Our retail customers want a bedroom dresser with a lit mirror, to be sold in the United States as the centrepiece of a glamorous bedroom range. It holds folded clothes and serves for dressing and make-up.

1. Six drawers, and a backlit mirror carried by the dresser itself. Volume is 6,000 a year.
2. Overall no more than 1,750 mm wide, 520 mm deep from handles to wall, and 2,000 mm high. The usable top is 750 to 1,000 mm above the floor.
3. Clear space in each drawer: at least 560 x 275 x 120 mm.
4. Each drawer carries 7 kg. The top carries 35 kg on a base 300 mm wide, sagging no more than 2.5 mm.
5. With 5 kg inside, a drawer opens with no more than 40 N. It must not fall out at the end of its travel, yet must come out without tools.
6. Handles survive a 150 N tug and use M4 screws on 128 mm centres, like our spares.
7. Stability to ASTM F2057, with a wall restraint supplied. It must also stand a 40 N rearward push at the top of the mirror.
8. Mirror glass at least 750 x 600 mm. Broken glass must stay in place.
9. Light from a 120 V outlet, with no mains voltage in the furniture and the supply at most 80% loaded. The switch is reached from the front.
10. The dresser without its mirror weighs no more than 95 kg. The mirror is fitted in the home with hand tools.
11. A metallic look with sparkling accents. Gaps round closed drawers are no more than 3 mm.
12. Owners slide it, empty, to clean. It must stay square and keep its feet.

We are a medium-sized furniture maker with panel, solid-wood, veneering, upholstery and spray shops. Outside suppliers offer metal pressing, machining, casting and extrusion, plastics moulding, glasswork, electrical goods, textiles and hardware.

The designer's answer:

**Two columns under one mirror**

I raise the working loads a little: 80 N in each drawer, 400 N on the top, 200 N on a handle and 50 N on the mirror.

Six drawers in one stack fail on height. Even with 120 mm clear inside, each needs about 185 mm with its floor, rail and clearances, so six take 1,110 mm and pass the 1,000 mm limit for the top. Three columns fail on width: three 560 mm drawers with their sides take over 1,750 mm, before any border. Two columns of three remain.

The case is 1,575 mm wide and its top stands at 867 mm. Each drawer is 640 x 311 x 143 mm inside. A 914 mm mirror brings the height to 1,781 mm.

The sparkle comes from bands of bevelled mirror, 30 mm wide, set in a sloping moulding round the drawers and again round the mirror. This border is 76 mm wide on the case, so the front needs a frame behind it. Pine rails 20 mm thick run from end to end, with uprights between them and 8 mm dowels in the joints. The ends and top are 15 mm MDF, which paints smoothly. With 400 N on a 300 mm base between the rails, the top sags 400 x 325³ / (48 x 2,500 x 281 x 300) = 1.4 mm, and at mid-width, where they sag most, the rails add about 0.4 mm. A 12 mm top would bring the total to about 3 mm, and even at the brief's 35 kg to 2.6 mm.

Some 300 N at the front upright would sag the long rails about 1 mm, which would show in 2 mm gaps. A foot under the middle, on a cross rail between the long ones, takes part of that load.

**Keeping it on its feet**

The stability standard governs more than strength does. I take every drawer open, the rear feet raised 11 mm, and a 27.2 kg child on a top drawer. With a 210 mm stroke the drawer's face is 223 mm ahead of the front glides' edge, and the tilt adds about 23 mm. That gives 267 N x 0.246 m = 66 Nm.

The empty case alone stands against only about 20 Nm. Using the last 50 mm of permitted depth would shift its centre back by about 25 mm and add some 14 Nm, which is too little. So I put weight at the back: four steel plates, 300 x 90 x 30 mm, screwed inside the bottom rear rail. They weigh 25 kg and act 345 mm behind the pivot, adding 86 Nm. With 80 N in every open drawer, I estimate 71 Nm of resistance without the mirror. Two nylon wall straps back this up, fixed to the top rear rail outside the mirror's width.

**A short stroke on a centre guide**

Full-extension ball slides are the obvious choice. But a 311 mm stroke raises the child's moment to 267 x 0.347 = 93 Nm, which is more than the case resists. The wide border also leaves 84 mm between the outer drawer side and the case end, and a side slide would need packing across it.

I use one roll-formed steel guide under the middle of each drawer and two PTFE pads on the front rail. An acetal follower rides on the guide and hooks under its flanges, which holds the rear down when the drawer is open. A steel channel under the drawer runs between the cheeks of an acetal nose, so the box is guided at two places and steel never rubs on steel. A pine strip on edge bears each guide, and the strip over each drawer stops it from tipping.

At full stroke with 5 kg inside, the hook carries about 76 N and the pads about 164 N. With friction of 0.2 and 0.1, the pull is 15 + 16 = 31 N. Less favourable sums reach 36 N.

An acetal catch behind the front rail over each drawer meets the drawer's back at 210 mm. A finger lifts it to free the drawer. Two rubber bumpers stop the drawer on closing, with 10 mm of give before anything hard meets.

The drawer sides and backs are 12 mm plywood with sliding dovetails, cut by router lying flat. The fronts are 15 mm MDF faced with embossed foil. The handles are die-cast zinc, since a curved bar with twelve stone seats suits a die at 36,000 a year.

**Glass that floats in its own light**

If the mirror were fixed only at its foot, 50 N at 914 mm would give 46 Nm. Over half of a 32 mm frame, that pulls the fixings with 2.9 kN, far too much for a 15 mm top. So the mirror's weight stands on the top, and two pine supports, 60 x 30 mm, run down behind it to both rear rails. Each sees 25 N x 955 mm = 24 Nm, or 2.9 MPa at its screw holes.

LEDs facing the user would glare. I put the strip on the outer edge of a ring of MDF spacers, behind an 884 x 720 mm glass. The light leaves round the glass and scatters off a pale backboard. The visible gap is 41 mm at the sides and 25 mm above and below, and it also vents the 14 W of heat. Clear clips carry the glass, tape steadies it, and a safety film holds fragments.

**Making and putting together**

Panels are sawn and routed. Rails are planed to common sections and bored. Mouldings are run in long lengths, then mitred, which requires one profile round each frame. Catches, followers, noses and clips are injection moulded with draft and no undercuts. Glass, stones, screws, LED strip, switch and adapter are bought. Silver pieces are sprayed with their glue faces masked.

The front frame is glued first and takes its catches. Guides are screwed to their strips on the bench, where a driver has room. Strips, rear frame, ends, top, mouldings and feet follow, then the weights. Drawers go in before the back is nailed on, and the trim is bonded last. The mirror is built separately, bolted to its supports, and screwed to the case in the home.

**Check against the brief**

1. Six drawers and a mirror carried by the case: met.
2. Size: met, at 1,575 mm wide, about 464 mm from handle stones to rear bolt heads, and 1,781 mm high. The top is at 867 mm.
3. Drawer space: met. The catch leaves about 135 mm of height below it, and the handle screws leave 308 mm of depth.
4. Loads: the top sags 1.8 mm under 400 N when first loaded, against 2.5 mm allowed. Creep isn't in that sum, and MDF can more than double its sag under a load that stays, so the lasting sag has to be worked out and tried. If it passes 2.5 mm, the top needs cross rails beneath it. The drawers' 7 kg is to be tested.
5. Opening force: to be tested. The estimate is 31 to 36 N, and pad friction much above 0.1 would use up the margin. Retention and release are also to be tested.
6. Handles: M4 on 128 mm centres is met. At 200 N the bar sees 60 to 70 MPa, against about 80 for repeated loads; to be tested.
7. F2057: to be tested. The margin is thin, 71 against 66 Nm. Straps are supplied. I estimate that the front feet lift at about 70 N on the mirror, against 40 N asked.
8. Glass: size met, at 884 x 720 mm. Retention by the film is to be tested.
9. Light: supply and switch met. The furniture carries 12 V, the adapter runs at 14/24 = 58%, and the switch sits behind the mirror's side edge. Whether the glow is enough for make-up isn't shown, and must be measured at the user's face.
10. Mass: met at about 83 kg: MDF 25, pine 15, plywood 13, plates 25, the rest 5. Mirror fitting needs only screws and bolts.
11. Look: metallic paint, mirror bands and stones. Gaps are drawn at 2 and 2.5 mm, against 3 mm allowed. Play at the guide's nose and follower can open the side gap to about 2.8 mm, which leaves about 0.2 mm for the tolerances of fronts, guides and frame. These have to be added up before release, and the fronts enlarged if they need more.
12. Sliding: to be tested. Foot blocks and the nailed back resist it, and the nails' hold when the case is lifted needs the same trial.

I accept some weaknesses. Only 194 mm of a drawer's 311 mm clears the case, which is the price of stability. The weights make the case heavy to carry. A drawer pulled at one corner may cock, so a sample must show whether the two guiding points suffice. The centre foot's insert sits only 20 mm into end grain, but that foot works in compression, and its bolt is loaded only when the case is slid.

design.py (build123d, millimetres) builds the pieces and their assembly, and ends with product, the parts list, where each made piece names the folder of its shop programs. Its other words: bodies: what moves as one, the first standing still; joins: how the copies of a body hold; joints: a tree, each at 0 in the pose drawn; holds_by: the pair that keeps a setting, or hand, or load; stops: copies that meet at the end of a range; cables: drawn only; order: each copy with the way it comes from, and how far; show: about six seconds of the product at work; beside: lies by the product; limbs: a latch, tab or flap that bends as part of its piece; carries: the load of its use; yearly: how many are made in a year; spec: the ratings, loads, sizes and flows of such a product; turn: leaves its place by turning. Part 1 of 2:

FILE: design.py
"""Six-drawer dresser with mirror trim and a backlit mirror."""
from math import asin, atan2, degrees, radians, tan

from build123d import *


WIDTH, DEPTH, HEIGHT = 1575, 400, 867
FOOT_H = 88
FACE_H = HEIGHT - FOOT_H

# Mouldings: a slope, a recess for the mirror trim and a lip
MOULD_T, SLOPE_DROP = 32, 10
CASE_SLOPE, MIRROR_SLOPE, RECESS_W, LIP = 39, 35, 32, 5
TRIM_W, TRIM_T, TRIM_BEVEL, TRIM_GAP = 30, 4, 5, 1
MIRROR_BORDER = MIRROR_SLOPE + RECESS_W + LIP

# Case; its datum is the middle of its underside. Wooden edges are eased when the sealer is sanded, and are drawn sharp
PANEL_T, REVEAL, TOP_ROUND = 15, 1.5, 2
BACK_T, BACK_INSET = 3, 3
END_D, END_H = DEPTH - MOULD_T - BACK_T, FACE_H - PANEL_T
END_X = WIDTH / 2 - REVEAL - PANEL_T / 2
INNER_W = 2 * END_X - PANEL_T
RAIL_T, RAIL_H, DRAWER_RAIL_H, UPRIGHT_W, CROSS_W = 20, 91.5, 43, 24, 45  # the rails clear the drawer boxes by 1.5
FRAME_Y = (END_D - RAIL_T) / 2
TOP_RAIL_Z = END_H - RAIL_H
UPRIGHT_L, DRAWER_RAIL_L, CROSS_L = TOP_RAIL_Z - RAIL_H, (INNER_W - UPRIGHT_W) / 2, END_D - 2 * RAIL_T
PITCH = 208
LEVELS = [RAIL_H + k * PITCH for k in range(3)]
BAY_H = PITCH - DRAWER_RAIL_H

# Counterweight against tipping (ASTM F2057): four steel plates on the bottom rear rail
WEIGHT_L, WEIGHT_H, WEIGHT_T, WEIGHT_X, WEIGHT_Z, WEIGHT_SCREWS = 300, 90, 30, (-525, -185, 185, 525), RAIL_H / 2, (-90, 0, 90)

# Feet
FOOT_T, FOOT_SETBACK, FOOT_SHOULDER, FOOT_CHAMFER = 18, 12, 18, 4
WING_TOP, WING_SOLE, REAR_TOP, REAR_SOLE, CENTRE_FOOT = 135, 90, 118, 75, 35
GLIDE_D, GLIDE_T, WING_GLIDE, REAR_GLIDE, STEM_D, STEM_L = 16, 2, 45, 15, 5, 6
RIB = 0.08  # the barbed ribs of push-in stems are 0.5 over their holes and are drawn as crushed in place
BLOCK_L, BLOCK_W, BLOCK_EDGE, BLOCK_LAP, BLOCK_SCREWS = 90, 75, 12, 28, (30, 55)
FOOT_L = FOOT_H - GLIDE_T

# Dowels 8 x 30 and their places
DOWEL_D, DOWEL_L, GLUE_ROOM = 8, 30, 0.5
SHALLOW, HALF, DEEP = 10, 15, 20
RAIL_DOWELS, DRAWER_RAIL_DOWELS, CROSS_DOWELS = (20, 70), (-8, 8), (-12, 12)
LONG_DOWELS, TOP_DOWELS, STILE_DOWELS, MOULD_DOWEL = (-600, -200, 200, 600), (-130, 0, 130), (-250, 0, 250), 45
WING_DOWELS, REAR_DOWELS = (50, 105), (35, 90)

# Pilot and clearance holes for 3.5 and 4.2 screws, and the hole of an M6 insert
PILOT, CLEAR, BIG_PILOT, BIG_CLEAR, SINK_D, PILOT_DEPTH, FRAME_PILOT_DEPTH = 2.5, 4, 3, 4.5, 7, 20, 16
INSERT_D, INSERT_L, INSERT_HOLE, INSERT_DEPTH, BOLT_CLEAR, WASHER_T = 10, 20, 8, 22, 6.6, 1.6

# Drawers; the datum is the back face of the front, at the level of the rail
FRONT_W, FRONT_H, FRONT_GAP, FRONT_SETBACK, FOIL_T, FOIL_R = 708, 206, 2, 1, 0.5, 1
DRAWER_X = (FRONT_W + FRONT_GAP) / 2
FRONT_MID = FACE_H / 2 - LEVELS[1]
BOX_W, BOX_D, BOX_H, BOX_T, BACK_HORN = 640, 311, 143, 12, 7
BOTTOM_T, BOTTOM_Z, GROOVE, GROOVE_R, FIT, END_PLAY = 4, 16.5, 6, 2, 0.2, 0.5
TAIL_FLANK, TAIL_ANGLE, SOCKET_R = 3, 60, 5  # barefaced sliding dovetails, as deep as the grooves
LINER_T, LINER_PLAY, LINER_R = 1, 1, 3
SLICK_T = 0.5  # glide tape under the sides
SIDE_Z = GLIDE_T + SLICK_T
SIDE_X, FLOOR_Z, BOX_END = (BOX_W + BOX_T) / 2, BOTTOM_Z + BOTTOM_T, BOX_D + BOX_T
BOX_TOP, HOUSED = FLOOR_Z + BOX_H, GROOVE - END_PLAY
TAIL_CUT, SOCKET_W = TAIL_FLANK / tan(radians(TAIL_ANGLE)), BOX_T + FIT
CHANNEL_SCREW_Y = BOX_D + BOX_T / 2
BUMPER_D, BUMPER_X, BUMPER_Z, BUMPER_H = 16, 280, DRAWER_RAIL_H / 2, MOULD_T - FRONT_SETBACK - PANEL_T  # on the rail over each drawer

# Centre guide, its nose, drawer channel and follower; nose and follower leave the bumpers 10 to give behind a shut drawer
STROKE = 210
STEEL_T, BEND_R, WALL, GUSSET_T, DRAFT, LONG_DRAFT = 1, 1, 3, 2.3, 1, 0.5
GUIDE_W, TROUGH_W, GUIDE_H, GUIDE_L, GUIDE_SCREWS = 36, 22, 9, END_D - 10, (-130, 0, 130)
CHANNEL_W, CHANNEL_H, CHANNEL_MOUTH, CHANNEL_PLAY = 43, 11, 27, 0.3
NOSE_L, NOSE_BACK, NOSE_T, NOSE_H, NOSE_RAMP, NOSE_FLARE, NOSE_PLAY, TONGUE_W = 11, 15, 3.5, 13, 10, 4, 0.2, 17
NOSE_SCREW = GUIDE_L / 2 + GUIDE_SCREWS[0]
FOLLOWER_H, FOLLOWER_L, SHOE_PLAY, HOOK_L, HOOK_PLAY, FLARE, FLARE_L = 80, 48, 0.4, 22, 0.6, 2, 5
FOLLOWER_W, SLOT_H = GUIDE_W + 2 * (SHOE_PLAY + WALL), STEEL_T + HOOK_PLAY
FOLLOWER_SCREWS, BOSS_D, BOSS_H = [(-12, 54), (12, 54)], 8, 6  # the bosses keep the screws' tips 2 inside the drawer's back
SHUT_Y = -BUMPER_H - RAIL_T / 2

# Out-stop, behind the front rail over each drawer; its datum is that rail's lower rear edge
STOP_X, STOP_W, STOP_T, STOP_H, STOP_SCREWS = 27, 30, 2.5, 28, (-9, 9)
STOP_RISE, STOP_DROP, STOP_FLEX, STOP_LIP, STOP_PILOT_DEPTH = 6, 8, 26, 6, 16.5
STOP_LEAD = 2  # the lip's end stands higher than the strip lets the drawer's back rise
STOP_TIP = SHUT_Y - RAIL_T / 2 + BOX_D - STROKE

# Pulls: M4 on 128 centres
PULL_L, PULL_W, PULL_END, PULL_CROWN, PULL_BAR, PULL_LEG, PULL_DRAFT, PULL_ROUND = 160, 13.5, 19, 28, 8, 21, 1.5, 0.8
ARCH_R = 600  # flatter than the bow, so that the bar is deepest in the middle and 6 deep at the legs
PULL_CENTRES, PULL_SCREW, PULL_TAP_DRILL, PULL_CLEAR, PULL_THREAD, PULL_DRILL = 128, 4, 3.3, 5, 12, 18
PULL_CORE, PULL_WALL = 9, 2.25
STONES, STONE_PITCH, STONE_D, STONE_SEAT, STONE_CROWN = 12, 13, 9, 2.5, 1.5
BOW_R = (PULL_L ** 2 / 4 + (PULL_CROWN - PULL_END) ** 2) / (2 * (PULL_CROWN - PULL_END))

# Mirror; its datum is the middle of its face
MIRROR_W, MIRROR_H = 1110, 914
GLASS_W, GLASS_H, GLASS_T, GLASS_BEVEL = 884, 720, 4, 28
BOARD_T, REBATE_W = 6, 20
SPACER_W, SPACER_T, SPACER_INSET, SPACER_SCREW = 40, 15, 30, 220
TAPE_L, TAPE_W, TAPE_T = 560, 25, 1  # between spacers and glass
SUPPORT_X, SUPPORT_W, SUPPORT_T, SUPPORT_SCREWS, BOLT_EDGE = 300, 60, 30, (25, 65), 30
STRIP_W, STRIP_T, STRIP_R, CORD_X, CORD_D = 8, 2, 20, 355, 10
CLIP_X, CLIP_WALL, CLIP_BOSS, CLIP_PILOT, CLIP_RISE, CLIP_PLAY = 200, 2.5, 8, 3.1, 12, 1
CLAW_W, CLAW_PITCH, CLAW_LAP, CLAW_GAP = 7, 11, 6, 4  # the gap takes the tape and the glass's bevelled edge
CLIP_SLOT, GLASS_TILT = 4, 4  # the upper clips' travel, and the lean at which the glass stands in the lower ones clear of its tape
BOARD_Y = MOULD_T - BOARD_T
SPACER_Y = BOARD_Y - SPACER_T
REBATE_AT = MIRROR_BORDER - REBATE_W
LOOP_W, LOOP_H = GLASS_W - 2 * SPACER_INSET, GLASS_H - 2 * SPACER_INSET
BOARD_SCREW_EDGE, BOARD_SCREWS = MIRROR_BORDER - REBATE_W / 2, {MIRROR_W: (-420, 0, 420), MIRROR_H: (-320, 0, 320)}
CORD_Z = -LOOP_H / 2 - 12
V_NAILS, SUPPORT_L = (18, 36), FACE_H + MIRROR_H - 10
SWITCH_W, SWITCH_T, SWITCH_L, SWITCH_EDGE, SWITCH_UP = 20, 14, 60, 20, 200
PLUG_D, PLUG_L, PLUG_GRIP = 5.5, 9.5, 25  # DC plug 5.5 x 2.1

# Wall straps, beside the mirror where a hand reaches them, and the back's nails
STRAP_X, STRAP_Z, STRAP_T, STRAP_HOLES, NAIL_X = 640, RAIL_H / 2, 2, 200, (-690, -450, -150, 150, 450, 690)

X, Y, Z = Vector(1, 0, 0), Vector(0, 1, 0), Vector(0, 0, 1)
BOTH = (-1, 1)
ON_Z = (Align.CENTER, Align.CENTER, Align.MIN)
UNDER_Z = (Align.CENTER, Align.CENTER, Align.MAX)
FROM_Y = (Align.CENTER, Align.MIN, Align.CENTER)


def aim(at, out):
    """The place at a point whose z points along out."""
    return Location(Plane(at, z_dir=out))


def holes(d, depth, axis, points):
    with Locations(*[aim(p, axis) for p in points]):
        Hole(d / 2, depth)


def dowel_holes(depth, axis, points):
    holes(DOWEL_D, depth + GLUE_ROOM, axis, points)


def glide_holes(points):
    holes(STEM_D, STEM_L + GLUE_ROOM, Z, points)


def around(w, h):
    """The places of a frame's bottom, top, left and right members, z pointing inward."""
    return [Rot(0, turn, 0) * Pos(0, 0, -size / 2) for turn, size in ((0, h), (180, h), (90, w), (-90, w))]


SPACERS = [Pos(0, SPACER_Y, 0) * side * Pos(0, 0, SPACER_W / 2) for side in around(LOOP_W, LOOP_H)]
CLIPS = [side * Pos(s * CLIP_X, BOARD_Y, CLIP_RISE - play) for side, play in zip(around(GLASS_W, GLASS_H), (0, CLIP_PLAY)) for s in BOTH]
MIRROR_SIDES = list(zip(around(MIRROR_W, MIRROR_H), (MIRROR_W, MIRROR_W, MIRROR_H, MIRROR_H)))
FRAME_SCREWS = [(side * Pos(x, MOULD_T, BOARD_SCREW_EDGE)).position for side, length in MIRROR_SIDES for x in BOARD_SCREWS[length]]
SPACER_SCREWS = [(spacer * Pos(s * SPACER_SCREW, SPACER_T + BOARD_T, 0)).position for spacer in SPACERS for s in BOTH]
CLIP_SCREWS = [(clip * Pos(0, BOARD_T)).position for clip in CLIPS]
LOWER_CLIP_SCREWS, UPPER_CLIP_SCREWS = CLIP_SCREWS[:2], CLIP_SCREWS[2:]
SUPPORT_SCREW_Z = [rail + z for rail in (0, TOP_RAIL_Z) for z in SUPPORT_SCREWS]
BOLT_Z = (FACE_H + BOLT_EDGE, FACE_H + MIRROR_H - BOLT_EDGE)
LONG_RAIL_DOWEL_Z = [rail + z for rail in (0, TOP_RAIL_Z) for z in RAIL_DOWELS]
DRAWER_RAIL_DOWEL_Z = [level - DRAWER_RAIL_H / 2 + z for level in LEVELS[1:] for z in DRAWER_RAIL_DOWELS]
FOOT_DOWEL_Y = [FOOT_SETBACK - MOULD_T - END_D / 2 + y for y in WING_DOWELS] + [END_D / 2 - y for y in REAR_DOWELS]
BLOCK_X = WIDTH / 2 - FOOT_T
BLOCK_SCREW_X = [s * (BLOCK_X - x) for s in BOTH for x in BLOCK_SCREWS]
WEIGHT_SCREW_X = [x + dx for x in WEIGHT_X for dx in WEIGHT_SCREWS]
STONE_PLACES = [Pos(0, 0, PULL_CROWN - BOW_R) * Rot(0, degrees(asin((k - (STONES - 1) / 2) * STONE_PITCH / BOW_R)), 0) * Pos(0, 0, BOW_R) for k in range(STONES)]


# ---- Case

def make_end(side):
    with BuildPart() as end:
        Box(PANEL_T, END_D, END_H, align=ON_Z)
        dowel_holes(SHALLOW, X, [(-side * PANEL_T / 2, s * FRAME_Y, z) for s in BOTH for z in LONG_RAIL_DOWEL_Z + DRAWER_RAIL_DOWEL_Z])
        dowel_holes(DEEP, Y, [(0, -END_D / 2, FACE_H / 2 + z) for z in STILE_DOWELS])
        dowel_holes(DEEP, Z, [(0, y, END_H) for y in TOP_DOWELS])
        dowel_holes(HALF, Z, [(0, y, 0) for y in FOOT_DOWEL_Y])
    return end.part


def make_top():
    with BuildPart() as top:
        with Locations((0, BACK_T / 2)):
            Box(WIDTH, END_D + BACK_T, PANEL_T, align=ON_Z)
        fillet(top.edges().group_by(Axis.Z)[-1].sort_by(Axis.Y)[1:], TOP_ROUND)
        dowel_holes(SHALLOW, Z, [(s * END_X, y, 0) for s in BOTH for y in TOP_DOWELS] + [(x, s * FRAME_Y, 0) for s in BOTH for x in LONG_DOWELS])
    return top.part


def make_long_rail(top, rear):
    """One of the four rails that run from end to end."""
    outside = RAIL_T / 2 if rear else -RAIL_T / 2
    strip_z = DRAWER_RAIL_H / 2 if top else RAIL_H - DRAWER_RAIL_H / 2
    with BuildPart() as rail:
        Box(INNER_W, RAIL_T, RAIL_H, align=ON_Z)
        dowel_holes(DEEP, X, [(s * INNER_W / 2, 0, z) for s in BOTH for z in RAIL_DOWELS])
        dowel_holes(SHALLOW, Z, [(0, 0, 0 if top else RAIL_H)])
        dowel_holes(SHALLOW, Y, [(s * DRAWER_X, -outside, strip_z + z) for s in BOTH for z in DRAWER_RAIL_DOWELS])
        if top:
            dowel_holes(DEEP, Z, [(x, 0, RAIL_H) for x in LONG_DOWELS])
        else:
            dowel_holes(SHALLOW, Y, [(x, -outside, RAIL_T / 2) for x in CROSS_DOWELS])
        if rear:
            holes(BIG_PILOT, RAIL_T, Y, [(s * SUPPORT_X, 0, z) for s in BOTH for z in SUPPORT_SCREWS] + [(s * STRAP_X, 0, STRAP_Z) for s in BOTH if top])
        else:
            dowel_holes(SHALLOW, Y, [(x, outside, RAIL_H + PANEL_T - MOULD_DOWEL if top else MOULD_DOWEL) for x in LONG_DOWELS])
        if top and not rear:
            holes(STEM_D, STEM_L + GLUE_ROOM, Y, [(s * DRAWER_X + t * BUMPER_X, outside, BUMPER_Z) for s in BOTH for t in BOTH])
            holes(PILOT, STOP_PILOT_DEPTH, Y, [(s * (DRAWER_X + STOP_X) + x, -outside, strip_z) for s in BOTH for x in STOP_SCREWS])
        if not top and not rear:
            glide_holes([(s * DRAWER_X + t * SIDE_X, 0, RAIL_H) for s in BOTH for t in BOTH])
            holes(BIG_PILOT, PILOT_DEPTH, Z, [(x, 0, 0) for x in BLOCK_SCREW_X])
        if not top and rear:
            holes(BIG_PILOT, RAIL_T, Y, [(x, 0, BLOCK_LAP - BLOCK_EDGE) for x in BLOCK_SCREW_X] + [(x, 0, WEIGHT_Z) for x in WEIGHT_SCREW_X])
    return rail.part


def make_upright():
    with BuildPart() as upright:
        Box(UPRIGHT_W, RAIL_T, UPRIGHT_L, align=ON_Z)
        dowel_holes(DEEP, Z, [(0, 0, 0), (0, 0, UPRIGHT_L)])
        dowel_holes(SHALLOW, X, [(s * UPRIGHT_W / 2, 0, z - RAIL_H) for s in BOTH for z in DRAWER_RAIL_DOWEL_Z])
    return upright.part


def make_drawer_rail():
    """Alike above and below, so that it serves left and right, front and rear."""
    middle = DRAWER_X - UPRIGHT_W / 2
    with BuildPart() as rail:
        Box(DRAWER_RAIL_L, RAIL_T, DRAWER_RAIL_H, align=(Align.MIN, Align.CENTER, Align.CENTER))
        dowel_holes(DEEP, X, [(x, 0, z) for x in (0, DRAWER_RAIL_L) for z in DRAWER_RAIL_DOWELS])
        dowel_holes(SHALLOW, Y, [(middle, RAIL_T / 2, z) for z in DRAWER_RAIL_DOWELS])
        holes(PILOT, STOP_PILOT_DEPTH, Y, [(middle + STOP_X + x, RAIL_T / 2, 0) for x in STOP_SCREWS])
        holes(STEM_D, STEM_L + GLUE_ROOM, Y, [(middle + s * BUMPER_X, -RAIL_T / 2, 0) for s in BOTH])
        glide_holes([(middle + s * SIDE_X, 0, t * DRAWER_RAIL_H / 2) for s in BOTH for t in BOTH])
    return rail.part


def make_foot_rail():
    with BuildPart() as rail:
        Box(CROSS_W, CROSS_L, RAIL_T, align=ON_Z)
        dowel_holes(DEEP, Y, [(x, s * CROSS_L / 2, RAIL_T / 2) for s in BOTH for x in CROSS_DOWELS])
        holes(BOLT_CLEAR, RAIL_T, Z, [(0, 0, 0)])
    return rail.part


def make_anti_tilt_strip():
    """It holds down the drawer below it and bears the guide of the drawer above."""
    with BuildPart() as strip:
        Box(RAIL_T, CROSS_L, DRAWER_RAIL_H, align=UNDER_Z)
        dowel_holes(DEEP, Y, [(0, s * CROSS_L / 2, z - DRAWER_RAIL_H / 2) for s in BOTH for z in DRAWER_RAIL_DOWELS])
        holes(PILOT, PILOT_DEPTH, Z, [(0, y, 0) for y in GUIDE_SCREWS])
    return strip.part


def make_counterweight():
    with BuildPart() as plate:
        Box(WEIGHT_L, WEIGHT_T, WEIGHT_H)
        holes(BIG_CLEAR, WEIGHT_T, Y, [(x, 0, 0) for x in WEIGHT_SCREWS])
    return plate.part


def make_back():
    with BuildPart() as back:
        Box(WIDTH - 2 * BACK_INSET, BACK_T, END_H, align=(Align.CENTER, Align.MIN, Align.MIN))
        holes(BIG_CLEAR, BACK_T, Y, [(s * SUPPORT_X, 0, z) for s in BOTH for z in SUPPORT_SCREW_Z] + [(s * STRAP_X, 0, TOP_RAIL_Z + STRAP_Z) for s in BOTH])
    return back.part


def moulding(length, slope):
    """A mitred moulding: its face at y = 0, its outer edge at z = 0."""
    width = slope + RECESS_W + LIP
    with BuildPart() as strip:
        with BuildSketch(Plane.YZ):
            Polygon((SLOPE_DROP, 0), (MOULD_T, 0), (MOULD_T, width), (0, width), (0, slope), align=None)
            with Locations((0, slope)):
                Rectangle(TRIM_T, RECESS_W, align=Align.MIN, mode=Mode.SUBTRACT)
        extrude(amount=length / 2, both=True)
        for s in BOTH:
            split(bisect_by=Plane((s * length / 2, 0, 0), z_dir=(-s, 0, -1)))
    return strip.part


def make_case_moulding(bottom):
    with BuildPart() as rail:
        add(moulding(WIDTH, CASE_SLOPE))
        dowel_holes(DEEP, Y, [(x, MOULD_T, MOULD_DOWEL) for x in LONG_DOWELS])
        if bottom:
            dowel_holes(HALF, Z, [(s * (WIDTH / 2 - x), FOOT_SETBACK + FOOT_T / 2, 0) for s in BOTH for x in WING_DOWELS])
    return rail.part


def make_side_moulding():
    with BuildPart() as stile:
        add(moulding(FACE_H, CASE_SLOPE))
        dowel_holes(SHALLOW, Y, [(x, MOULD_T, WIDTH / 2 - END_X) for x in STILE_DOWELS])
    return stile.part


def foot_board(top, sole, dowels, glide):
    """A tapered board: its outer face at y = 0, its upright edge at x = 0."""
    with BuildPart() as board:
        with BuildSketch(Plane.XZ):
            Polygon((0, 0), (sole, 0), (top, FOOT_L - FOOT_SHOULDER), (top, FOOT_L), (0, FOOT_L), align=None)
        extrude(amount=-FOOT_T)
        dowel_holes(HALF, Z, [(x, FOOT_T / 2, FOOT_L) for x in dowels])
        glide_holes([(glide, FOOT_T / 2, 0)])
    return board.part


def make_foot_wing(hand):
    """Half of a mitred bracket foot."""
    with BuildPart() as wing:
        add(foot_board(WING_TOP, WING_SOLE, WING_DOWELS, WING_GLIDE))
        chamfer(wing.edges().filter_by(Axis.X).group_by(Axis.Z)[-1].sort_by(Axis.Y)[0], FOOT_CHAMFER)
        split(bisect_by=Plane((0, 0, 0), z_dir=(1, -1, 0)))
        if hand < 0:
            mirror(about=Plane.YZ, mode=Mode.REPLACE)
    return wing.part


def make_rear_foot():
    return foot_board(REAR_TOP, REAR_SOLE, REAR_DOWELS, REAR_GLIDE)


def make_foot_block():
    """It lies flat in a front foot, and stands as a brace between a rear foot and its rail."""
    with BuildPart() as block:
        with BuildSketch():
            Polygon((0, 0), (BLOCK_L, 0), (BLOCK_L - BLOCK_W, BLOCK_W), (0, BLOCK_W), align=None)
        extrude(amount=FOOT_T / 2, both=True)
        holes(BIG_CLEAR, FOOT_T, Z, [(x, BLOCK_EDGE, 0) for x in BLOCK_SCREWS])
    return block.part


def make_centre_foot():
    with BuildPart() as foot:
        Box(CENTRE_FOOT, CENTRE_FOOT, FOOT_L, align=UNDER_Z)
        holes(INSERT_HOLE, INSERT_DEPTH, Z, [(0, 0, 0)])
        glide_holes([(0, 0, -FOOT_L)])
    return foot.part


# ---- Drawers

def dovetail(width):
    """The section of a barefaced sliding dovetail, from its shoulder at y = 0 toward -y; its flank faces +x."""
    neck = width / 2 - TAIL_CUT
    with BuildSketch() as tail:
        Polygon((-width / 2, 0), (-width / 2, -GROOVE), (width / 2, -GROOVE), (neck, TAIL_FLANK - GROOVE), (neck, 0), align=None)
    return tail.sketch


def sockets():
    """The sections of the sockets for both sides, their flanks inward."""
    with BuildSketch() as pair:
        with Locations((-SIDE_X, 0)):
            add(dovetail(SOCKET_W))
        mirror(about=Plane.YZ)
    return pair.sketch

def make_drawer_front():
    with BuildPart() as front:
        with Locations((0, -PANEL_T, FRONT_MID)):
            Box(FRONT_W, PANEL_T, FRONT_H, align=FROM_Y)
        with BuildSketch(Plane.XY.offset(BOX_TOP)):  # sockets, open at the lower edge
            add(sockets())
        extrude(amount=-FRONT_H, mode=Mode.SUBTRACT)
        holes(SOCKET_W - TAIL_CUT, GROOVE, Y, [(s * (SIDE_X + TAIL_CUT / 2), 0, BOX_TOP) for s in BOTH])
        with Locations(*[aim((s * (SIDE_X - SOCKET_W / 2 + SOCKET_R), -GROOVE, BOX_TOP), Y) for s in BOTH]):
            Cone(SOCKET_R, SOCKET_R - TAIL_CUT, TAIL_FLANK, align=ON_Z, mode=Mode.SUBTRACT)
        with BuildSketch(Plane.XZ):  # groove for the bottom and pocket for the channel
            with Locations((0, BOTTOM_Z + (BOTTOM_T + FIT) / 2)):
                Rectangle(2 * SIDE_X, BOTTOM_T + FIT)
            with Locations((0, FLOOR_Z)):
                RectangleRounded(CHANNEL_W + 2 * CHANNEL_PLAY, BOTTOM_T + CHANNEL_H + CHANNEL_PLAY, GROOVE_R, align=(Align.CENTER, Align.MAX))
        extrude(amount=GROOVE, mode=Mode.SUBTRACT)
        holes(PULL_CLEAR, PANEL_T, Y, [(s * PULL_CENTRES / 2, 0, FRONT_MID) for s in BOTH])
    return front.part


def make_front_facing():
    """Cut from foil that comes embossed with a pebble grain; the grain, 0.1 deep, is drawn flat"""
    with BuildPart() as foil:
        with BuildSketch():
            RectangleRounded(FRONT_W, FRONT_H, FOIL_R)
            with GridLocations(PULL_CENTRES, 0, 2, 1):
                Circle(PULL_CLEAR / 2, mode=Mode.SUBTRACT)
        extrude(amount=FOIL_T)
    return foil.part


def make_drawer_side():
    with BuildPart() as side:
        with BuildSketch(Plane.XY.offset(SIDE_Z)):
            Rectangle(BOX_T, BOX_D)
            with Locations((0, -BOX_D / 2)):
                add(dovetail(BOX_T))
            mirror(about=Plane.XZ)
        extrude(amount=BOX_TOP - SIDE_Z)
        with Locations((BOX_T / 2 - GROOVE, 0, BOTTOM_Z)):
            Box(GROOVE, BOX_D + 2 * GROOVE, BOTTOM_T + FIT, align=(Align.MIN, Align.CENTER, Align.MIN), mode=Mode.SUBTRACT)
    return side.part


def make_drawer_back():
    with BuildPart() as back:
        with BuildSketch(Plane.XY.offset(FLOOR_Z)):
            Rectangle(BOX_W + 2 * (BOX_T + BACK_HORN), BOX_T, align=(Align.CENTER, Align.MIN))
            add(sockets(), rotation=180, mode=Mode.SUBTRACT)
        extrude(amount=BOX_H)
        holes(PILOT, PILOT_DEPTH, Z, [(0, BOX_T / 2, FLOOR_Z)])
        holes(PILOT, BOX_T, Y, [(x, 0, z) for x, z in FOLLOWER_SCREWS])
    return back.part


def make_drawer_bottom():
    with BuildPart() as bottom:
        with Locations((0, -HOUSED)):
            Box(BOX_W + 2 * HOUSED, BOX_END + HOUSED, BOTTOM_T, align=(Align.CENTER, Align.MIN, Align.MIN))
        holes(CLEAR, BOTTOM_T, Z, [(0, CHANNEL_SCREW_Y, 0)])
    return bottom.part


def make_liner():
    with BuildPart() as liner:
        with BuildSketch():
            RectangleRounded(BOX_W - 2 * LINER_PLAY, BOX_D - 2 * LINER_PLAY, LINER_R)
        extrude(amount=LINER_T)
    return liner.part


def rolled(half, length):
    """A strip rolled along y to a section of which half gives the middle line's corners."""
    with BuildPart() as strip:
        with BuildSketch(Plane.XZ):
            with BuildLine():
                FilletPolyline([(-x, z) for x, z in half[::-1]] + half, radius=BEND_R + STEEL_T / 2)
            trace(line_width=STEEL_T)
        extrude(amount=length / 2, dir=Y, both=True)
    return strip.part


def make_guide():
    wall, flange = (TROUGH_W - STEEL_T) / 2, GUIDE_H - STEEL_T / 2
    with BuildPart() as guide:
        add(rolled([(wall, STEEL_T / 2), (wall, flange), (GUIDE_W / 2, flange)], GUIDE_L))
        holes(CLEAR, STEEL_T, Z, [(0, y, 0) for y in GUIDE_SCREWS])
    return guide.part


def funnel(half):
    """The nose's plan: straight beside the guide, flared toward the front."""
    right = [(half + NOSE_FLARE, -NOSE_L), (half, NOSE_RAMP - NOSE_L), (half, NOSE_BACK)]
    with BuildSketch() as plan:
        Polygon(*right, *[(-x, y) for x, y in right[::-1]], align=None)
    return plan.sketch


def make_guide_nose():
    """Its ramp and flared cheeks lead the follower onto the guide; the channel then runs between the cheeks, clear of the guide's steel."""
    inner = CHANNEL_W / 2 + NOSE_PLAY
    with BuildPart() as nose:
        extrude(funnel(inner + WALL), amount=NOSE_H, taper=DRAFT)
        extrude(Pos(0, 0, NOSE_T) * funnel(inner), amount=NOSE_H, taper=-DRAFT, mode=Mode.SUBTRACT)
        chamfer(nose.edges().filter_by(Axis.X).filter_by_position(Axis.Z, NOSE_T - 0.1, NOSE_T + 0.1).sort_by(Axis.Y)[0], NOSE_T - 1, NOSE_RAMP - 1,
                reference=nose.faces().sort_by(Axis.Y)[0])
        with BuildSketch():
            Rectangle(TROUGH_W + NOSE_PLAY, NOSE_BACK, align=(Align.CENTER, Align.MIN))
        extrude(amount=NOSE_T, taper=-DRAFT, mode=Mode.SUBTRACT)
        with BuildSketch(Plane.XY.offset(STEEL_T)):  # the tongue lies in the guide, under its first screw
            with Locations((0, -1)):
                Rectangle(TONGUE_W, NOSE_SCREW + TONGUE_W / 2, align=(Align.CENTER, Align.MIN))
        extrude(amount=NOSE_T - STEEL_T, taper=DRAFT)
        holes(CLEAR, NOSE_T, Z, [(0, NOSE_SCREW, NOSE_T)])
    return nose.part


def make_channel():
    wall, lip, length = (CHANNEL_W - STEEL_T) / 2, STEEL_T / 2 - CHANNEL_H, BOX_END + HOUSED
    with BuildPart() as channel:
        with Locations((0, BOX_END - length / 2)):
            add(rolled([(wall, -STEEL_T / 2), (wall, lip), (CHANNEL_MOUTH / 2, lip)], length))
        holes(CLEAR, STEEL_T, Z, [(0, CHANNEL_SCREW_Y, 0)])
    return channel.part


def follower_throat():
    """The narrowest section of the follower's slot, near its tail."""
    with BuildSketch(Plane.XZ.offset(FLARE_L - FOLLOWER_L)) as throat:
        with Locations((0, GUIDE_H)):
            RectangleRounded(GUIDE_W + 2 * SHOE_PLAY, SLOT_H, SHOE_PLAY, align=(Align.CENTER, Align.MAX))
            Rectangle(TROUGH_W + WALL, GUIDE_H, align=(Align.CENTER, Align.MAX))
    return throat.sketch


def follower_slot():
    """The room for the guide ahead of the throat; only the tail has hooks."""
    with BuildPart() as slot:
        extrude(follower_throat(), amount=FOLLOWER_L, taper=-LONG_DRAFT)
        with BuildSketch(Plane.XZ.offset(HOOK_L - FOLLOWER_L)):
            with Locations((0, GUIDE_H + SHOE_PLAY)):
                RectangleRounded(GUIDE_W + 4 * SHOE_PLAY, GUIDE_H + 1, SHOE_PLAY, align=(Align.CENTER, Align.MAX))
        extrude(amount=FOLLOWER_L, taper=-LONG_DRAFT)
    return slot.part


def make_follower():
    """A long shoe that rides on the guide's flanges and hooks under them; its mouth is flared, and two gussets carry its load up to the screws."""
    sole, roof, from_below = GUIDE_H - SLOT_H - WALL, GUIDE_H + WALL, (Align.CENTER, Align.MIN)
    with BuildPart() as follower:
        with BuildSketch(Plane.XZ):
            with Locations((0, sole)):
                RectangleRounded(FOLLOWER_W, FOLLOWER_H, 2, align=from_below)
        extrude(amount=FOLLOWER_L, dir=Y, taper=LONG_DRAFT)
        with BuildSketch(Plane.XZ.offset(-FOLLOWER_L)):
            with Locations((0, roof)):
                RectangleRounded(FOLLOWER_W - 2 * GUSSET_T, FOLLOWER_H, 2, align=from_below)
        extrude(amount=FOLLOWER_L - WALL, taper=DRAFT, mode=Mode.SUBTRACT)
        add(follower_slot(), mode=Mode.SUBTRACT)
        extrude(follower_throat(), amount=FLARE_L, dir=Y, taper=-degrees(atan2(FLARE, FLARE_L)), mode=Mode.SUBTRACT)
        split(bisect_by=Plane((0, FOLLOWER_L, roof + WALL), z_dir=(0, roof - FOLLOWER_H, 2 * WALL - FOLLOWER_L)))
        with BuildSketch(Plane.XZ.offset(-WALL)):
            with Locations(*FOLLOWER_SCREWS):
                Circle(BOSS_D / 2)
        extrude(amount=BOSS_H, dir=Y, taper=DRAFT)
        fillet(follower.edges(Select.LAST).group_by(Axis.Y)[0], WALL / 4)
        with Locations(*[aim((x, 0, z), Y) for x, z in FOLLOWER_SCREWS]):
            Cone(CLEAR / 2, CLEAR / 2 + 0.1, WALL + BOSS_H, align=ON_Z, mode=Mode.SUBTRACT)
    return follower.part


def make_stop():
    """A ribbed catch that butts on the rail. At full stroke its sloped lip leads the drawer's back into the notch, and the back springs to take the blow;
    a finger inside the open drawer presses it up to let the drawer out."""
    slope, lip = (STOP_RISE + STOP_DROP) / STOP_TIP, (BOX_TOP - BAY_H) / 2
    root, rib, heel = [(y, STOP_RISE + STOP_T - slope * y) for y in (STOP_T, STOP_FLEX, STOP_TIP - STOP_T)]
    with BuildPart() as stop:
        with BuildSketch(Plane.YZ) as profile:
            Polygon((0, STOP_RISE), (STOP_TIP, -STOP_DROP), (STOP_TIP, lip), (STOP_TIP + STOP_LIP, lip + STOP_LEAD), (STOP_TIP + STOP_LIP, lip + STOP_LEAD + STOP_T),
                    (STOP_TIP, lip + STOP_T), (heel[0], lip + STOP_T), heel, root, (STOP_T, STOP_H), (0, STOP_H), align=None)
            fillet(profile.vertices().filter_by(lambda v: abs(v.X - STOP_T) < 0.1).sort_by(Axis.Y)[0], 1.5)
        extrude(amount=STOP_W / 2, both=True, taper=LONG_DRAFT)
        with BuildSketch(Plane.YZ):  # the rib leaves only the root to bend
            Polygon((rib[0], rib[1] - 1), (heel[0] + 1, heel[1] - 1), (heel[0] + 1, lip + 1), (STOP_TIP + STOP_LIP - 1, lip + STOP_LEAD + 1), (STOP_FLEX + 5, STOP_RISE + 1), align=None)
        extrude(amount=STOP_T / 2, both=True)
        fillet(stop.edges(Select.LAST).filter_by(lambda edge: edge.length > STOP_FLEX).group_by(Axis.Z)[0], STOP_T / 2)
        with BuildSketch(Plane.XZ):  # screw slots, open to each side
            with Locations(*[(2 * x, DRAWER_RAIL_H / 2) for x in STOP_SCREWS]):
                SlotCenterToCenter(STOP_SCREWS[1] - STOP_SCREWS[0], CLEAR)
        extrude(amount=-STOP_T, mode=Mode.SUBTRACT)
    return stop.part


def pull_arch():
    """The room for the fingers, between the pull's legs."""
    half = PULL_L / 2 - PULL_LEG
    with BuildSketch(Plane.XZ) as arch:
        Trapezoid(2 * half, PULL_CROWN, 87, align=(Align.CENTER, Align.MIN))
        with Locations((0, PULL_CROWN - PULL_BAR - ARCH_R)):
            Circle(ARCH_R, mode=Mode.INTERSECT)
        fillet(arch.vertices().group_by(Axis.Y)[-1], 3)
    return arch.sketch


def pull_casting():
    with BuildPart() as pull:
        with BuildSketch():
            RectangleRounded(PULL_L, PULL_W, 1.5)
        extrude(amount=PULL_CROWN + 1, taper=PULL_DRAFT)
        with BuildSketch(Plane.XZ):
            with Locations((0, PULL_CROWN - BOW_R)):
                Circle(BOW_R)
        extrude(amount=PULL_W, both=True, mode=Mode.INTERSECT)
        fillet(pull.faces().sort_by(Axis.Z)[-1].edges(), PULL_ROUND)
        extrude(pull_arch(), amount=PULL_W, both=True, mode=Mode.SUBTRACT)
        with Locations(*STONE_PLACES):
            add(make_stone(), mode=Mode.SUBTRACT)
        with BuildSketch():  # the legs are cored
            with GridLocations(PULL_L - PULL_CORE - 2 * PULL_WALL, 0, 2, 1):
                RectangleRounded(PULL_CORE, PULL_CORE, 1.5)
        extrude(amount=PULL_END - STONE_SEAT - PULL_WALL, taper=2, mode=Mode.SUBTRACT)
        fillet(pull.edges(Select.LAST).group_by(Axis.Z)[-1], PULL_ROUND)
        with GridLocations(PULL_CENTRES, 0, 2, 1):
            Cone(1.6, 1.15, PULL_DRILL - 0.5, align=ON_Z, mode=Mode.SUBTRACT)
    return pull.part


def make_pull():
    with BuildPart() as pull:
        add(pull_casting())
        with GridLocations(PULL_CENTRES, 0, 2, 1):
            Hole(PULL_TAP_DRILL / 2, PULL_DRILL)
            Hole(PULL_SCREW / 2, PULL_THREAD)
    return pull.part


# ---- Mirror

def make_mirror_moulding(length):
    with BuildPart() as member:
        add(moulding(length, MIRROR_SLOPE))
        with Locations((0, BOARD_Y, REBATE_AT)):  # rebate for the backboard
            Box(length, BOARD_T, REBATE_W, align=(Align.CENTER, Align.MIN, Align.MIN), mode=Mode.SUBTRACT)
        holes(PILOT, FRAME_PILOT_DEPTH, Y, [(x, BOARD_Y, BOARD_SCREW_EDGE) for x in BOARD_SCREWS[length]])
        if length == MIRROR_W:
            holes(INSERT_HOLE, INSERT_DEPTH, Y, [(s * SUPPORT_X, MOULD_T, BOLT_EDGE) for s in BOTH])
    return member.part


def make_backboard():
    with BuildPart() as board:
        with Locations((0, BOARD_Y)):
            Box(MIRROR_W - 2 * (REBATE_AT + END_PLAY), BOARD_T, MIRROR_H - 2 * (REBATE_AT + END_PLAY), align=FROM_Y)
        with Locations(*[aim(p, Y) for p in FRAME_SCREWS + SPACER_SCREWS]):
            CounterSinkHole(CLEAR / 2, SINK_D / 2, BOARD_T, 90)
        holes(CLEAR, BOARD_T, Y, LOWER_CLIP_SCREWS)
        with BuildSketch(Plane.XZ.offset(-MOULD_T)):  # slots let the upper clips follow the glass's edge
            with Locations(*[(p.X, p.Z) for p in UPPER_CLIP_SCREWS]):
                SlotCenterToCenter(CLIP_SLOT, CLEAR, rotation=90)
        extrude(amount=BOARD_T, mode=Mode.SUBTRACT)
        holes(CORD_D, BOARD_T, Y, [(CORD_X, MOULD_T, CORD_Z)])
    return board.part


def make_spacer(long):
    """The four close a ring, whose round corners back the LED strip."""
    with BuildPart() as spacer:
        Box(LOOP_W if long else LOOP_H - 2 * SPACER_W, SPACER_T, SPACER_W, align=FROM_Y)
        if long:
            fillet(spacer.edges().filter_by(Axis.Y).group_by(Axis.Z)[0], STRIP_R)
        holes(PILOT, SPACER_T, Y, [(s * SPACER_SCREW, 0, 0) for s in BOTH])
    return spacer.part


def make_support():
    with BuildPart() as support:
        Box(SUPPORT_W, SUPPORT_T, SUPPORT_L, align=(Align.CENTER, Align.MIN, Align.MIN))
        holes(BIG_CLEAR, SUPPORT_T, Y, [(0, 0, z) for z in SUPPORT_SCREW_Z])
        holes(BOLT_CLEAR, SUPPORT_T, Y, [(0, 0, z) for z in BOLT_Z])
    return support.part


def make_glass_clip():
    """A screw boss behind the glass, and two clear claws that pass round its edge and lap its face."""
    with BuildPart() as clip:
        with BuildSketch(Plane.XY.offset(SPACER_T)):
            Circle(CLIP_BOSS / 2)
            Rectangle(CLIP_WALL, CLIP_RISE, align=(Align.CENTER, Align.MAX))
            with Locations((0, -CLIP_RISE)):
                Rectangle(CLAW_PITCH + CLAW_W, CLIP_WALL, align=(Align.CENTER, Align.MAX))
        extrude(amount=SPACER_T, dir=-Z, taper=DRAFT)
        with BuildSketch(Plane.XY.offset(SPACER_T)):
            with Locations(*[(s * CLAW_PITCH / 2, -CLIP_RISE - CLIP_WALL) for s in BOTH]):
                Rectangle(CLAW_W, CLIP_WALL + CLAW_LAP, align=(Align.CENTER, Align.MIN))
        extrude(amount=CLAW_GAP + CLIP_WALL, taper=DRAFT)
        with Locations((0, -CLIP_RISE, SPACER_T)):
            Box(CLAW_PITCH + CLAW_W, CLAW_LAP, CLAW_GAP, align=(Align.CENTER, Align.MIN, Align.MIN), mode=Mode.SUBTRACT)
        Cone(CLIP_PILOT / 2, CLIP_PILOT / 2 - 0.15, SPACER_T, align=ON_Z, mode=Mode.SUBTRACT)
    return clip.part


# ---- Bought parts

def make_pane(w, h, t, bevel):
    """Bevelled mirror glass, its back on z = 0."""
    with BuildPart() as pane:
        Box(w, h, t / 2, align=ON_Z)
        extrude(pane.faces().sort_by(Axis.Z)[-1], amount=t / 2, taper=degrees(atan2(bevel, t / 2)))
    return pane.part


def make_stone():
    with BuildPart() as stone:
        Cone(0.5, STONE_D / 2, STONE_SEAT, align=UNDER_Z)
        with BuildSketch():
            RegularPolygon(STONE_D / 2 - 0.1, 8)
        extrude(amount=STONE_CROWN, taper=50)
    return stone.part


def make_pin(d, length, head_d=0, head_h=0):
    """A dowel, nail or screw; its shank points to -z."""
    with BuildPart() as pin:
        Cylinder(d / 2, length, align=UNDER_Z)
        if head_d:
            Cylinder(head_d / 2, head_h, align=ON_Z)
            chamfer(pin.edges().sort_by(Axis.Z)[-1], head_h / 3)
    return pin.part


def make_wood_screw(d, length):
    with BuildPart() as screw:
        Cylinder(d / 2, length, align=UNDER_Z)
        Cone(d / 2, d, d / 2, align=UNDER_Z)
    return screw.part


def make_ring(outer, bore, length):
    with BuildPart() as ring:
        Cylinder(outer / 2, length, align=ON_Z)
        Hole(bore / 2)
    return ring.part


def make_v_nail():
    with BuildPart() as nail:
        with BuildSketch():
            Polygon((0, 0), (7, 0), (7, 0.4), (0.4, 0.4), (0.4, 7), (0, 7), align=None)
        extrude(amount=-12)
    return nail.part


def make_led_strip():
    with BuildPart() as strip:
        with BuildSketch(Plane.XZ):
            RectangleRounded(LOOP_W + 2 * STRIP_T, LOOP_H + 2 * STRIP_T, STRIP_R + STRIP_T)
            RectangleRounded(LOOP_W, LOOP_H, STRIP_R, mode=Mode.SUBTRACT)
            with Locations((CORD_X, -LOOP_H / 2)):
                Rectangle(4 * CORD_D, CORD_D, mode=Mode.SUBTRACT)
        extrude(amount=STRIP_W / 2, both=True)
    return strip.part


def make_tape(length, width, thickness):
    with BuildPart() as tape:
        Box(length, width, thickness, align=ON_Z)
    return tape.part


def make_wear_pad():  # its sloped rim leads the drawer's side up
    with BuildPart() as pad:
        Cone(GLIDE_D / 2, GLIDE_D / 2 - GLIDE_T, GLIDE_T, align=ON_Z)
        Cylinder((STEM_D + RIB) / 2, STEM_L, align=UNDER_Z)
    return pad.part


def make_bumper():
    with BuildPart() as bumper:
        Cone(BUMPER_D / 2, BUMPER_D / 2 - 1, BUMPER_H, align=ON_Z)
        Cylinder((STEM_D + RIB) / 2, STEM_L, align=UNDER_Z)
    return bumper.part


def make_cord_grip():  # its flange lies inside, so that a pull on the lead seats it
    with BuildPart() as grip:
        Cylinder((CORD_D + RIB) / 2, BOARD_T + 2, align=UNDER_Z)
        Cylinder(CORD_D / 2 + 2, 3, align=ON_Z)
        Hole(2)
    return grip.part


def make_switch():
    with BuildPart() as switch:
        Box(SWITCH_W, SWITCH_T, SWITCH_L, align=FROM_Y)
        fillet(switch.edges().filter_by(Axis.Y), 5)
        with Locations((0, SWITCH_T - 8)):
            Box(12, 8, 22, align=FROM_Y, mode=Mode.SUBTRACT)
        holes(PLUG_D, PLUG_L, Z, [(0, SWITCH_T / 2, -SWITCH_L / 2)])
    return switch.part


def make_plug():
    with BuildPart() as plug:
        Cylinder(PLUG_D / 2, PLUG_L, align=ON_Z)
        Cone(3, 5, PLUG_GRIP, align=UNDER_Z)
    return plug.part


def make_rocker():
    with BuildPart() as rocker:
        Box(11.8, 6, 18)
    return rocker.part


def make_adapter():
    with BuildPart() as adapter:
        Box(75, 45, 30, align=ON_Z)
        fillet(adapter.edges(), 4)
        with Locations((-45.5, -6.35, 15), (-45.5, 6.35, 15)):  # NEMA 1-15 blades
            Box(16, 1.5, 6.3)
    return adapter.part


def make_strap():
    with BuildPart() as strap:
        with BuildSketch():
            with Locations((0, STRAP_HOLES / 2)):
                RectangleRounded(25, STRAP_HOLES + 40, 5)
            with Locations((0, 0), (0, STRAP_HOLES)):
                Circle(BIG_CLEAR / 2, mode=Mode.SUBTRACT)
        extrude(amount=STRAP_T)
    return strap.part

# ---- Places

CASE = Pos(0, MOULD_T + END_D / 2, FOOT_H)
MIRROR = Pos(0, DEPTH - MOULD_T, HEIGHT + MIRROR_H / 2)
FACING = Rot(90, 0, 0)
GLASS_FOOT = MIRROR * Pos(0, SPACER_Y - TAPE_T - GLASS_T / 2, -GLASS_H / 2)
CASE_SIDES = [Pos(0, 0, FOOT_H + FACE_H / 2) * side for side in around(WIDTH, FACE_H)]
FRAME_SIDES = [MIRROR * side for side, _ in MIRROR_SIDES]
OPENINGS = [(level, s) for level in LEVELS[::-1] for s in BOTH]
BAYS = [CASE * Pos(s * DRAWER_X, 0, level) for level, s in OPENINGS]
DRAWERS = [bay * Pos(0, SHUT_Y - FRAME_Y) for bay in BAYS]
FOILS = [drawer * Pos(0, -PANEL_T, FRONT_MID) * FACING for drawer in DRAWERS]
PULLS = [foil * Pos(0, 0, FOIL_T) for foil in FOILS]
STOPS = [bay * Pos(s * STOP_X, -CROSS_L / 2, BAY_H) for bay, (_, s) in zip(BAYS, OPENINGS)]
TILT_STRIPS = [(LEVELS[-1] + PITCH, s) for s in BOTH] + OPENINGS
DRAWER_RAILS = [(f, level, s) for f in BOTH for level in LEVELS[1:] for s in BOTH]
CORNERS = [Pos(s * WIDTH / 2, FOOT_SETBACK, GLIDE_T) for s in BOTH]
WINGS_A, WINGS_B = [CORNERS[0], CORNERS[1] * Rot(0, 0, 90)], [CORNERS[1], CORNERS[0] * Rot(0, 0, -90)]
REAR_FEET = [CASE * Pos(s * END_X - FOOT_T / 2, END_D / 2, -FOOT_L) * Rot(0, 0, -90) for s in BOTH]
BLOCKS = ([CASE * Pos(s * BLOCK_X, -FRAME_Y - BLOCK_EDGE, -FOOT_T / 2) * Rot(0, 180 * (s > 0), 0) for s in BOTH]
          + [CASE * Pos(s * BLOCK_X, (CROSS_L - FOOT_T) / 2, BLOCK_LAP) * Rot(-90, 180 * (s > 0), 0) for s in BOTH])
SWITCH = MIRROR * Pos(MIRROR_W / 2 - SWITCH_EDGE, MOULD_T + SWITCH_W / 2, SWITCH_UP - MIRROR_H / 2) * Rot(0, 0, -90)  # the rocker faces sideways, clear of the wall
ROCKER = SWITCH * Pos(0, SWITCH_T - 1)
PLUG = SWITCH * Pos(0, SWITCH_T / 2, -SWITCH_L / 2)
ADAPTER = Pos(CORD_X, DEPTH + 90)
BACK_Y = END_D / 2 + BACK_T
STRAPS = [CASE * Pos(s * STRAP_X, BACK_Y, TOP_RAIL_Z + STRAP_Z) * Rot(-90, 0, 0) for s in BOTH]
WALL_SCREWS = [ADAPTER * Pos(-100, s * 10, 5.5) * Rot(0, 87, 0) for s in BOTH]
NAILS = ([(x, z) for x in NAIL_X for z in (RAIL_H / 2, TOP_RAIL_Z + RAIL_H / 2)]
         + [(x, level + PITCH / 3) for x in (-END_X, 0, END_X) for level in LEVELS])


def trim_length(span, slope, count):
    return (span - 2 * slope - RECESS_W - TRIM_W - TRIM_GAP) / count - TRIM_GAP


def trim(sides, slope, xs):
    return [side * Pos(x, TRIM_T, slope + RECESS_W / 2) * FACING for side in sides for x in xs]


def strips(sides, span, slope, count):
    length = trim_length(span, slope, count)
    pane = make_pane(length, TRIM_W, TRIM_T, TRIM_BEVEL)
    return [place * pane for place in trim(sides, slope, [(k - (count - 1) / 2) * (length + TRIM_GAP) for k in range(count)])]


def squares(sides, span, slope):
    return trim(sides[:2], slope, [s * (span / 2 - slope - RECESS_W / 2) for s in BOTH])


def copies(piece, places):
    return [place * piece for place in places]


ENDS = {-1: "Left end-1", 1: "Right end-1"}
LOW_RAILS, HIGH_RAILS = {-1: "Bottom front rail-1", 1: "Bottom rear rail-1"}, {-1: "Top front rail-1", 1: "Top rear rail-1"}
UPRIGHTS = {-1: "Upright-1", 1: "Upright-2"}
FRONT_WINGS, SIDE_WINGS = {-1: "Foot wing A-1", 1: "Foot wing B-1"}, {-1: "Foot wing B-2", 1: "Foot wing A-2"}


def rail_at(f, level, s):
    """The front or rear rail under a drawer; one pitch higher, the rail over it."""
    if (f, level, s) in DRAWER_RAILS:
        return f"Drawer rail-{DRAWER_RAILS.index((f, level, s)) + 1}"
    return (LOW_RAILS if level == LEVELS[0] else HIGH_RAILS)[f]


# What spans between the front and rear frames: the x and z of its dowels, and the rails that take them
CROSS_RAILS = {"Foot rail-1": ([(x, RAIL_T / 2) for x in CROSS_DOWELS], LOW_RAILS),
               **{f"Anti-tilt strip-{n}": ([(s * DRAWER_X, level - DRAWER_RAIL_H / 2 + z) for z in DRAWER_RAIL_DOWELS], {f: rail_at(f, level, s) for f in BOTH})
                  for n, (level, s) in enumerate(TILT_STRIPS, 1)}}


def dowel_joints():
    """Each dowel: the piece that takes it first, the piece that is pushed on, the point on their seam, the way, and its depth in the first."""
    for n, (f, level, s) in enumerate(DRAWER_RAILS, 1):
        for z in (level - DRAWER_RAIL_H / 2 + dz for dz in DRAWER_RAIL_DOWELS):
            yield UPRIGHTS[f], f"Drawer rail-{n}", (s * UPRIGHT_W / 2, f * FRAME_Y, z), s * X, SHALLOW
            yield f"Drawer rail-{n}", ENDS[s], (s * INNER_W / 2, f * FRAME_Y, z), s * X, DEEP
    for f in BOTH:
        yield UPRIGHTS[f], LOW_RAILS[f], (0, f * FRAME_Y, RAIL_H), -Z, DEEP
        yield UPRIGHTS[f], HIGH_RAILS[f], (0, f * FRAME_Y, TOP_RAIL_Z), Z, DEEP
        yield from ((HIGH_RAILS[f], "Top-1", (x, f * FRAME_Y, END_H), Z, DEEP) for x in LONG_DOWELS)
        yield from (((HIGH_RAILS if z > RAIL_H else LOW_RAILS)[f], ENDS[s], (s * INNER_W / 2, f * FRAME_Y, z), s * X, DEEP) for s in BOTH for z in LONG_RAIL_DOWEL_Z)
    for name, (points, rails) in CROSS_RAILS.items():
        for x, z in points:
            yield rails[-1], name, (x, -CROSS_L / 2, z), Y, SHALLOW
            yield name, rails[1], (x, CROSS_L / 2, z), Y, DEEP
    for x in LONG_DOWELS:
        yield LOW_RAILS[-1], "Bottom moulding-1", (x, -END_D / 2, MOULD_DOWEL), -Y, SHALLOW
        yield HIGH_RAILS[-1], "Top moulding-1", (x, -END_D / 2, FACE_H - MOULD_DOWEL), -Y, SHALLOW
    for n, s in enumerate(BOTH, 1):
        yield from ((ENDS[s], "Top-1", (s * END_X, y, END_H), Z, DEEP) for y in TOP_DOWELS)
        yield from ((ENDS[s], f"Side moulding-{n}", (s * END_X, -END_D / 2, FACE_H / 2 + z), -Y, DEEP) for z in STILE_DOWELS)
        yield from ((ENDS[s], SIDE_WINGS[s] if y < 0 else f"Rear foot-{n}", (s * END_X, y, 0), -Z, HALF) for y in FOOT_DOWEL_Y)
        yield from (("Bottom moulding-1", FRONT_WINGS[s], (s * (WIDTH / 2 - x), FOOT_SETBACK + FOOT_T / 2 - MOULD_T - END_D / 2, 0), -Z, HALF) for x in WING_DOWELS)


DOWELS = list(dowel_joints())

if __name__ == "__main__":
    screw, glide = make_pin(3.5, 19, 6.6, 2.9), make_pin(STEM_D + RIB, STEM_L, GLIDE_D, GLIDE_T)
    bolts = [CASE * aim((s * SUPPORT_X, BACK_Y + SUPPORT_T + WASHER_T, z), Y) for s in BOTH for z in BOLT_Z] + [CASE * Pos(0, 0, RAIL_T + WASHER_T)]
    assembly = Compound(children=[
        CASE * Pos(-END_X, 0) * make_end(-1),  # Left end-1
        CASE * Pos(END_X, 0) * make_end(1),  # Right end-1
        CASE * Pos(0, 0, END_H) * make_top(),  # Top-1
        CASE * Pos(0, -FRAME_Y) * make_long_rail(top=False, rear=False),  # Bottom front rail-1
        CASE * Pos(0, FRAME_Y) * make_long_rail(top=False, rear=True),  # Bottom rear rail-1
        CASE * Pos(0, -FRAME_Y, TOP_RAIL_Z) * make_long_rail(top=True, rear=False),  # Top front rail-1
        CASE * Pos(0, FRAME_Y, TOP_RAIL_Z) * make_long_rail(top=True, rear=True),  # Top rear rail-1
        *copies(make_upright(), [CASE * Pos(0, f * FRAME_Y, RAIL_H) for f in BOTH]),  # Upright
        *copies(make_drawer_rail(), [CASE * Pos(s * UPRIGHT_W / 2, f * FRAME_Y, level - DRAWER_RAIL_H / 2) * Rot(180 * (f > 0), 180 * (s < 0), 0) for f, level, s in DRAWER_RAILS]),  # Drawer rail
        CASE * make_foot_rail(),  # Foot rail-1
        *copies(make_anti_tilt_strip(), [CASE * Pos(s * DRAWER_X, 0, level) for level, s in TILT_STRIPS]),  # Anti-tilt strip
        *copies(make_counterweight(), [CASE * Pos(x, (CROSS_L - WEIGHT_T) / 2, WEIGHT_Z) for x in WEIGHT_X]),  # Counterweight
        *copies(make_pin(4.2, 45, 8, 3.5), [CASE * aim((x, CROSS_L / 2 - WEIGHT_T, WEIGHT_Z), -Y) for x in WEIGHT_SCREW_X]),  # Weight screw
        CASE * Pos(0, END_D / 2) * make_back(),  # Back-1
        CASE_SIDES[0] * make_case_moulding(bottom=True),  # Bottom moulding-1
        CASE_SIDES[1] * make_case_moulding(bottom=False),  # Top moulding-1
        *copies(make_side_moulding(), CASE_SIDES[2:]),  # Side moulding
        *copies(make_foot_wing(1), WINGS_A),  # Foot wing A
        *copies(make_foot_wing(-1), WINGS_B),  # Foot wing B
        *copies(make_rear_foot(), REAR_FEET),  # Rear foot
        *copies(make_foot_block(), BLOCKS),  # Foot block
        CASE * make_centre_foot(),  # Centre foot-1
        *copies(make_pin(DOWEL_D, DOWEL_L), [CASE * aim(Vector(at) + way * (DOWEL_L - depth), way) for _, _, at, way, depth in DOWELS]),  # Dowel
        *copies(make_pin(4.2, 35, 8, 3.5), [CASE * aim((x, -FRAME_Y, -FOOT_T), -Z) for x in BLOCK_SCREW_X] + [CASE * aim((x, CROSS_L / 2 - FOOT_T, BLOCK_LAP - BLOCK_EDGE), -Y) for x in BLOCK_SCREW_X]),  # Block screw
        *copies(glide, [foot * aim((x, FOOT_T / 2, 0), -Z) for x, feet in ((WING_GLIDE, WINGS_A), (REAR_GLIDE, REAR_FEET), (-WING_GLIDE, WINGS_B)) for foot in feet] + [CASE * aim((0, 0, -FOOT_L), -Z)]),  # Floor glide
        *copies(make_pin(1.6, 20, 4, 0.6), [CASE * aim((x, BACK_Y, z), Y) for x, z in NAILS]),  # Nail
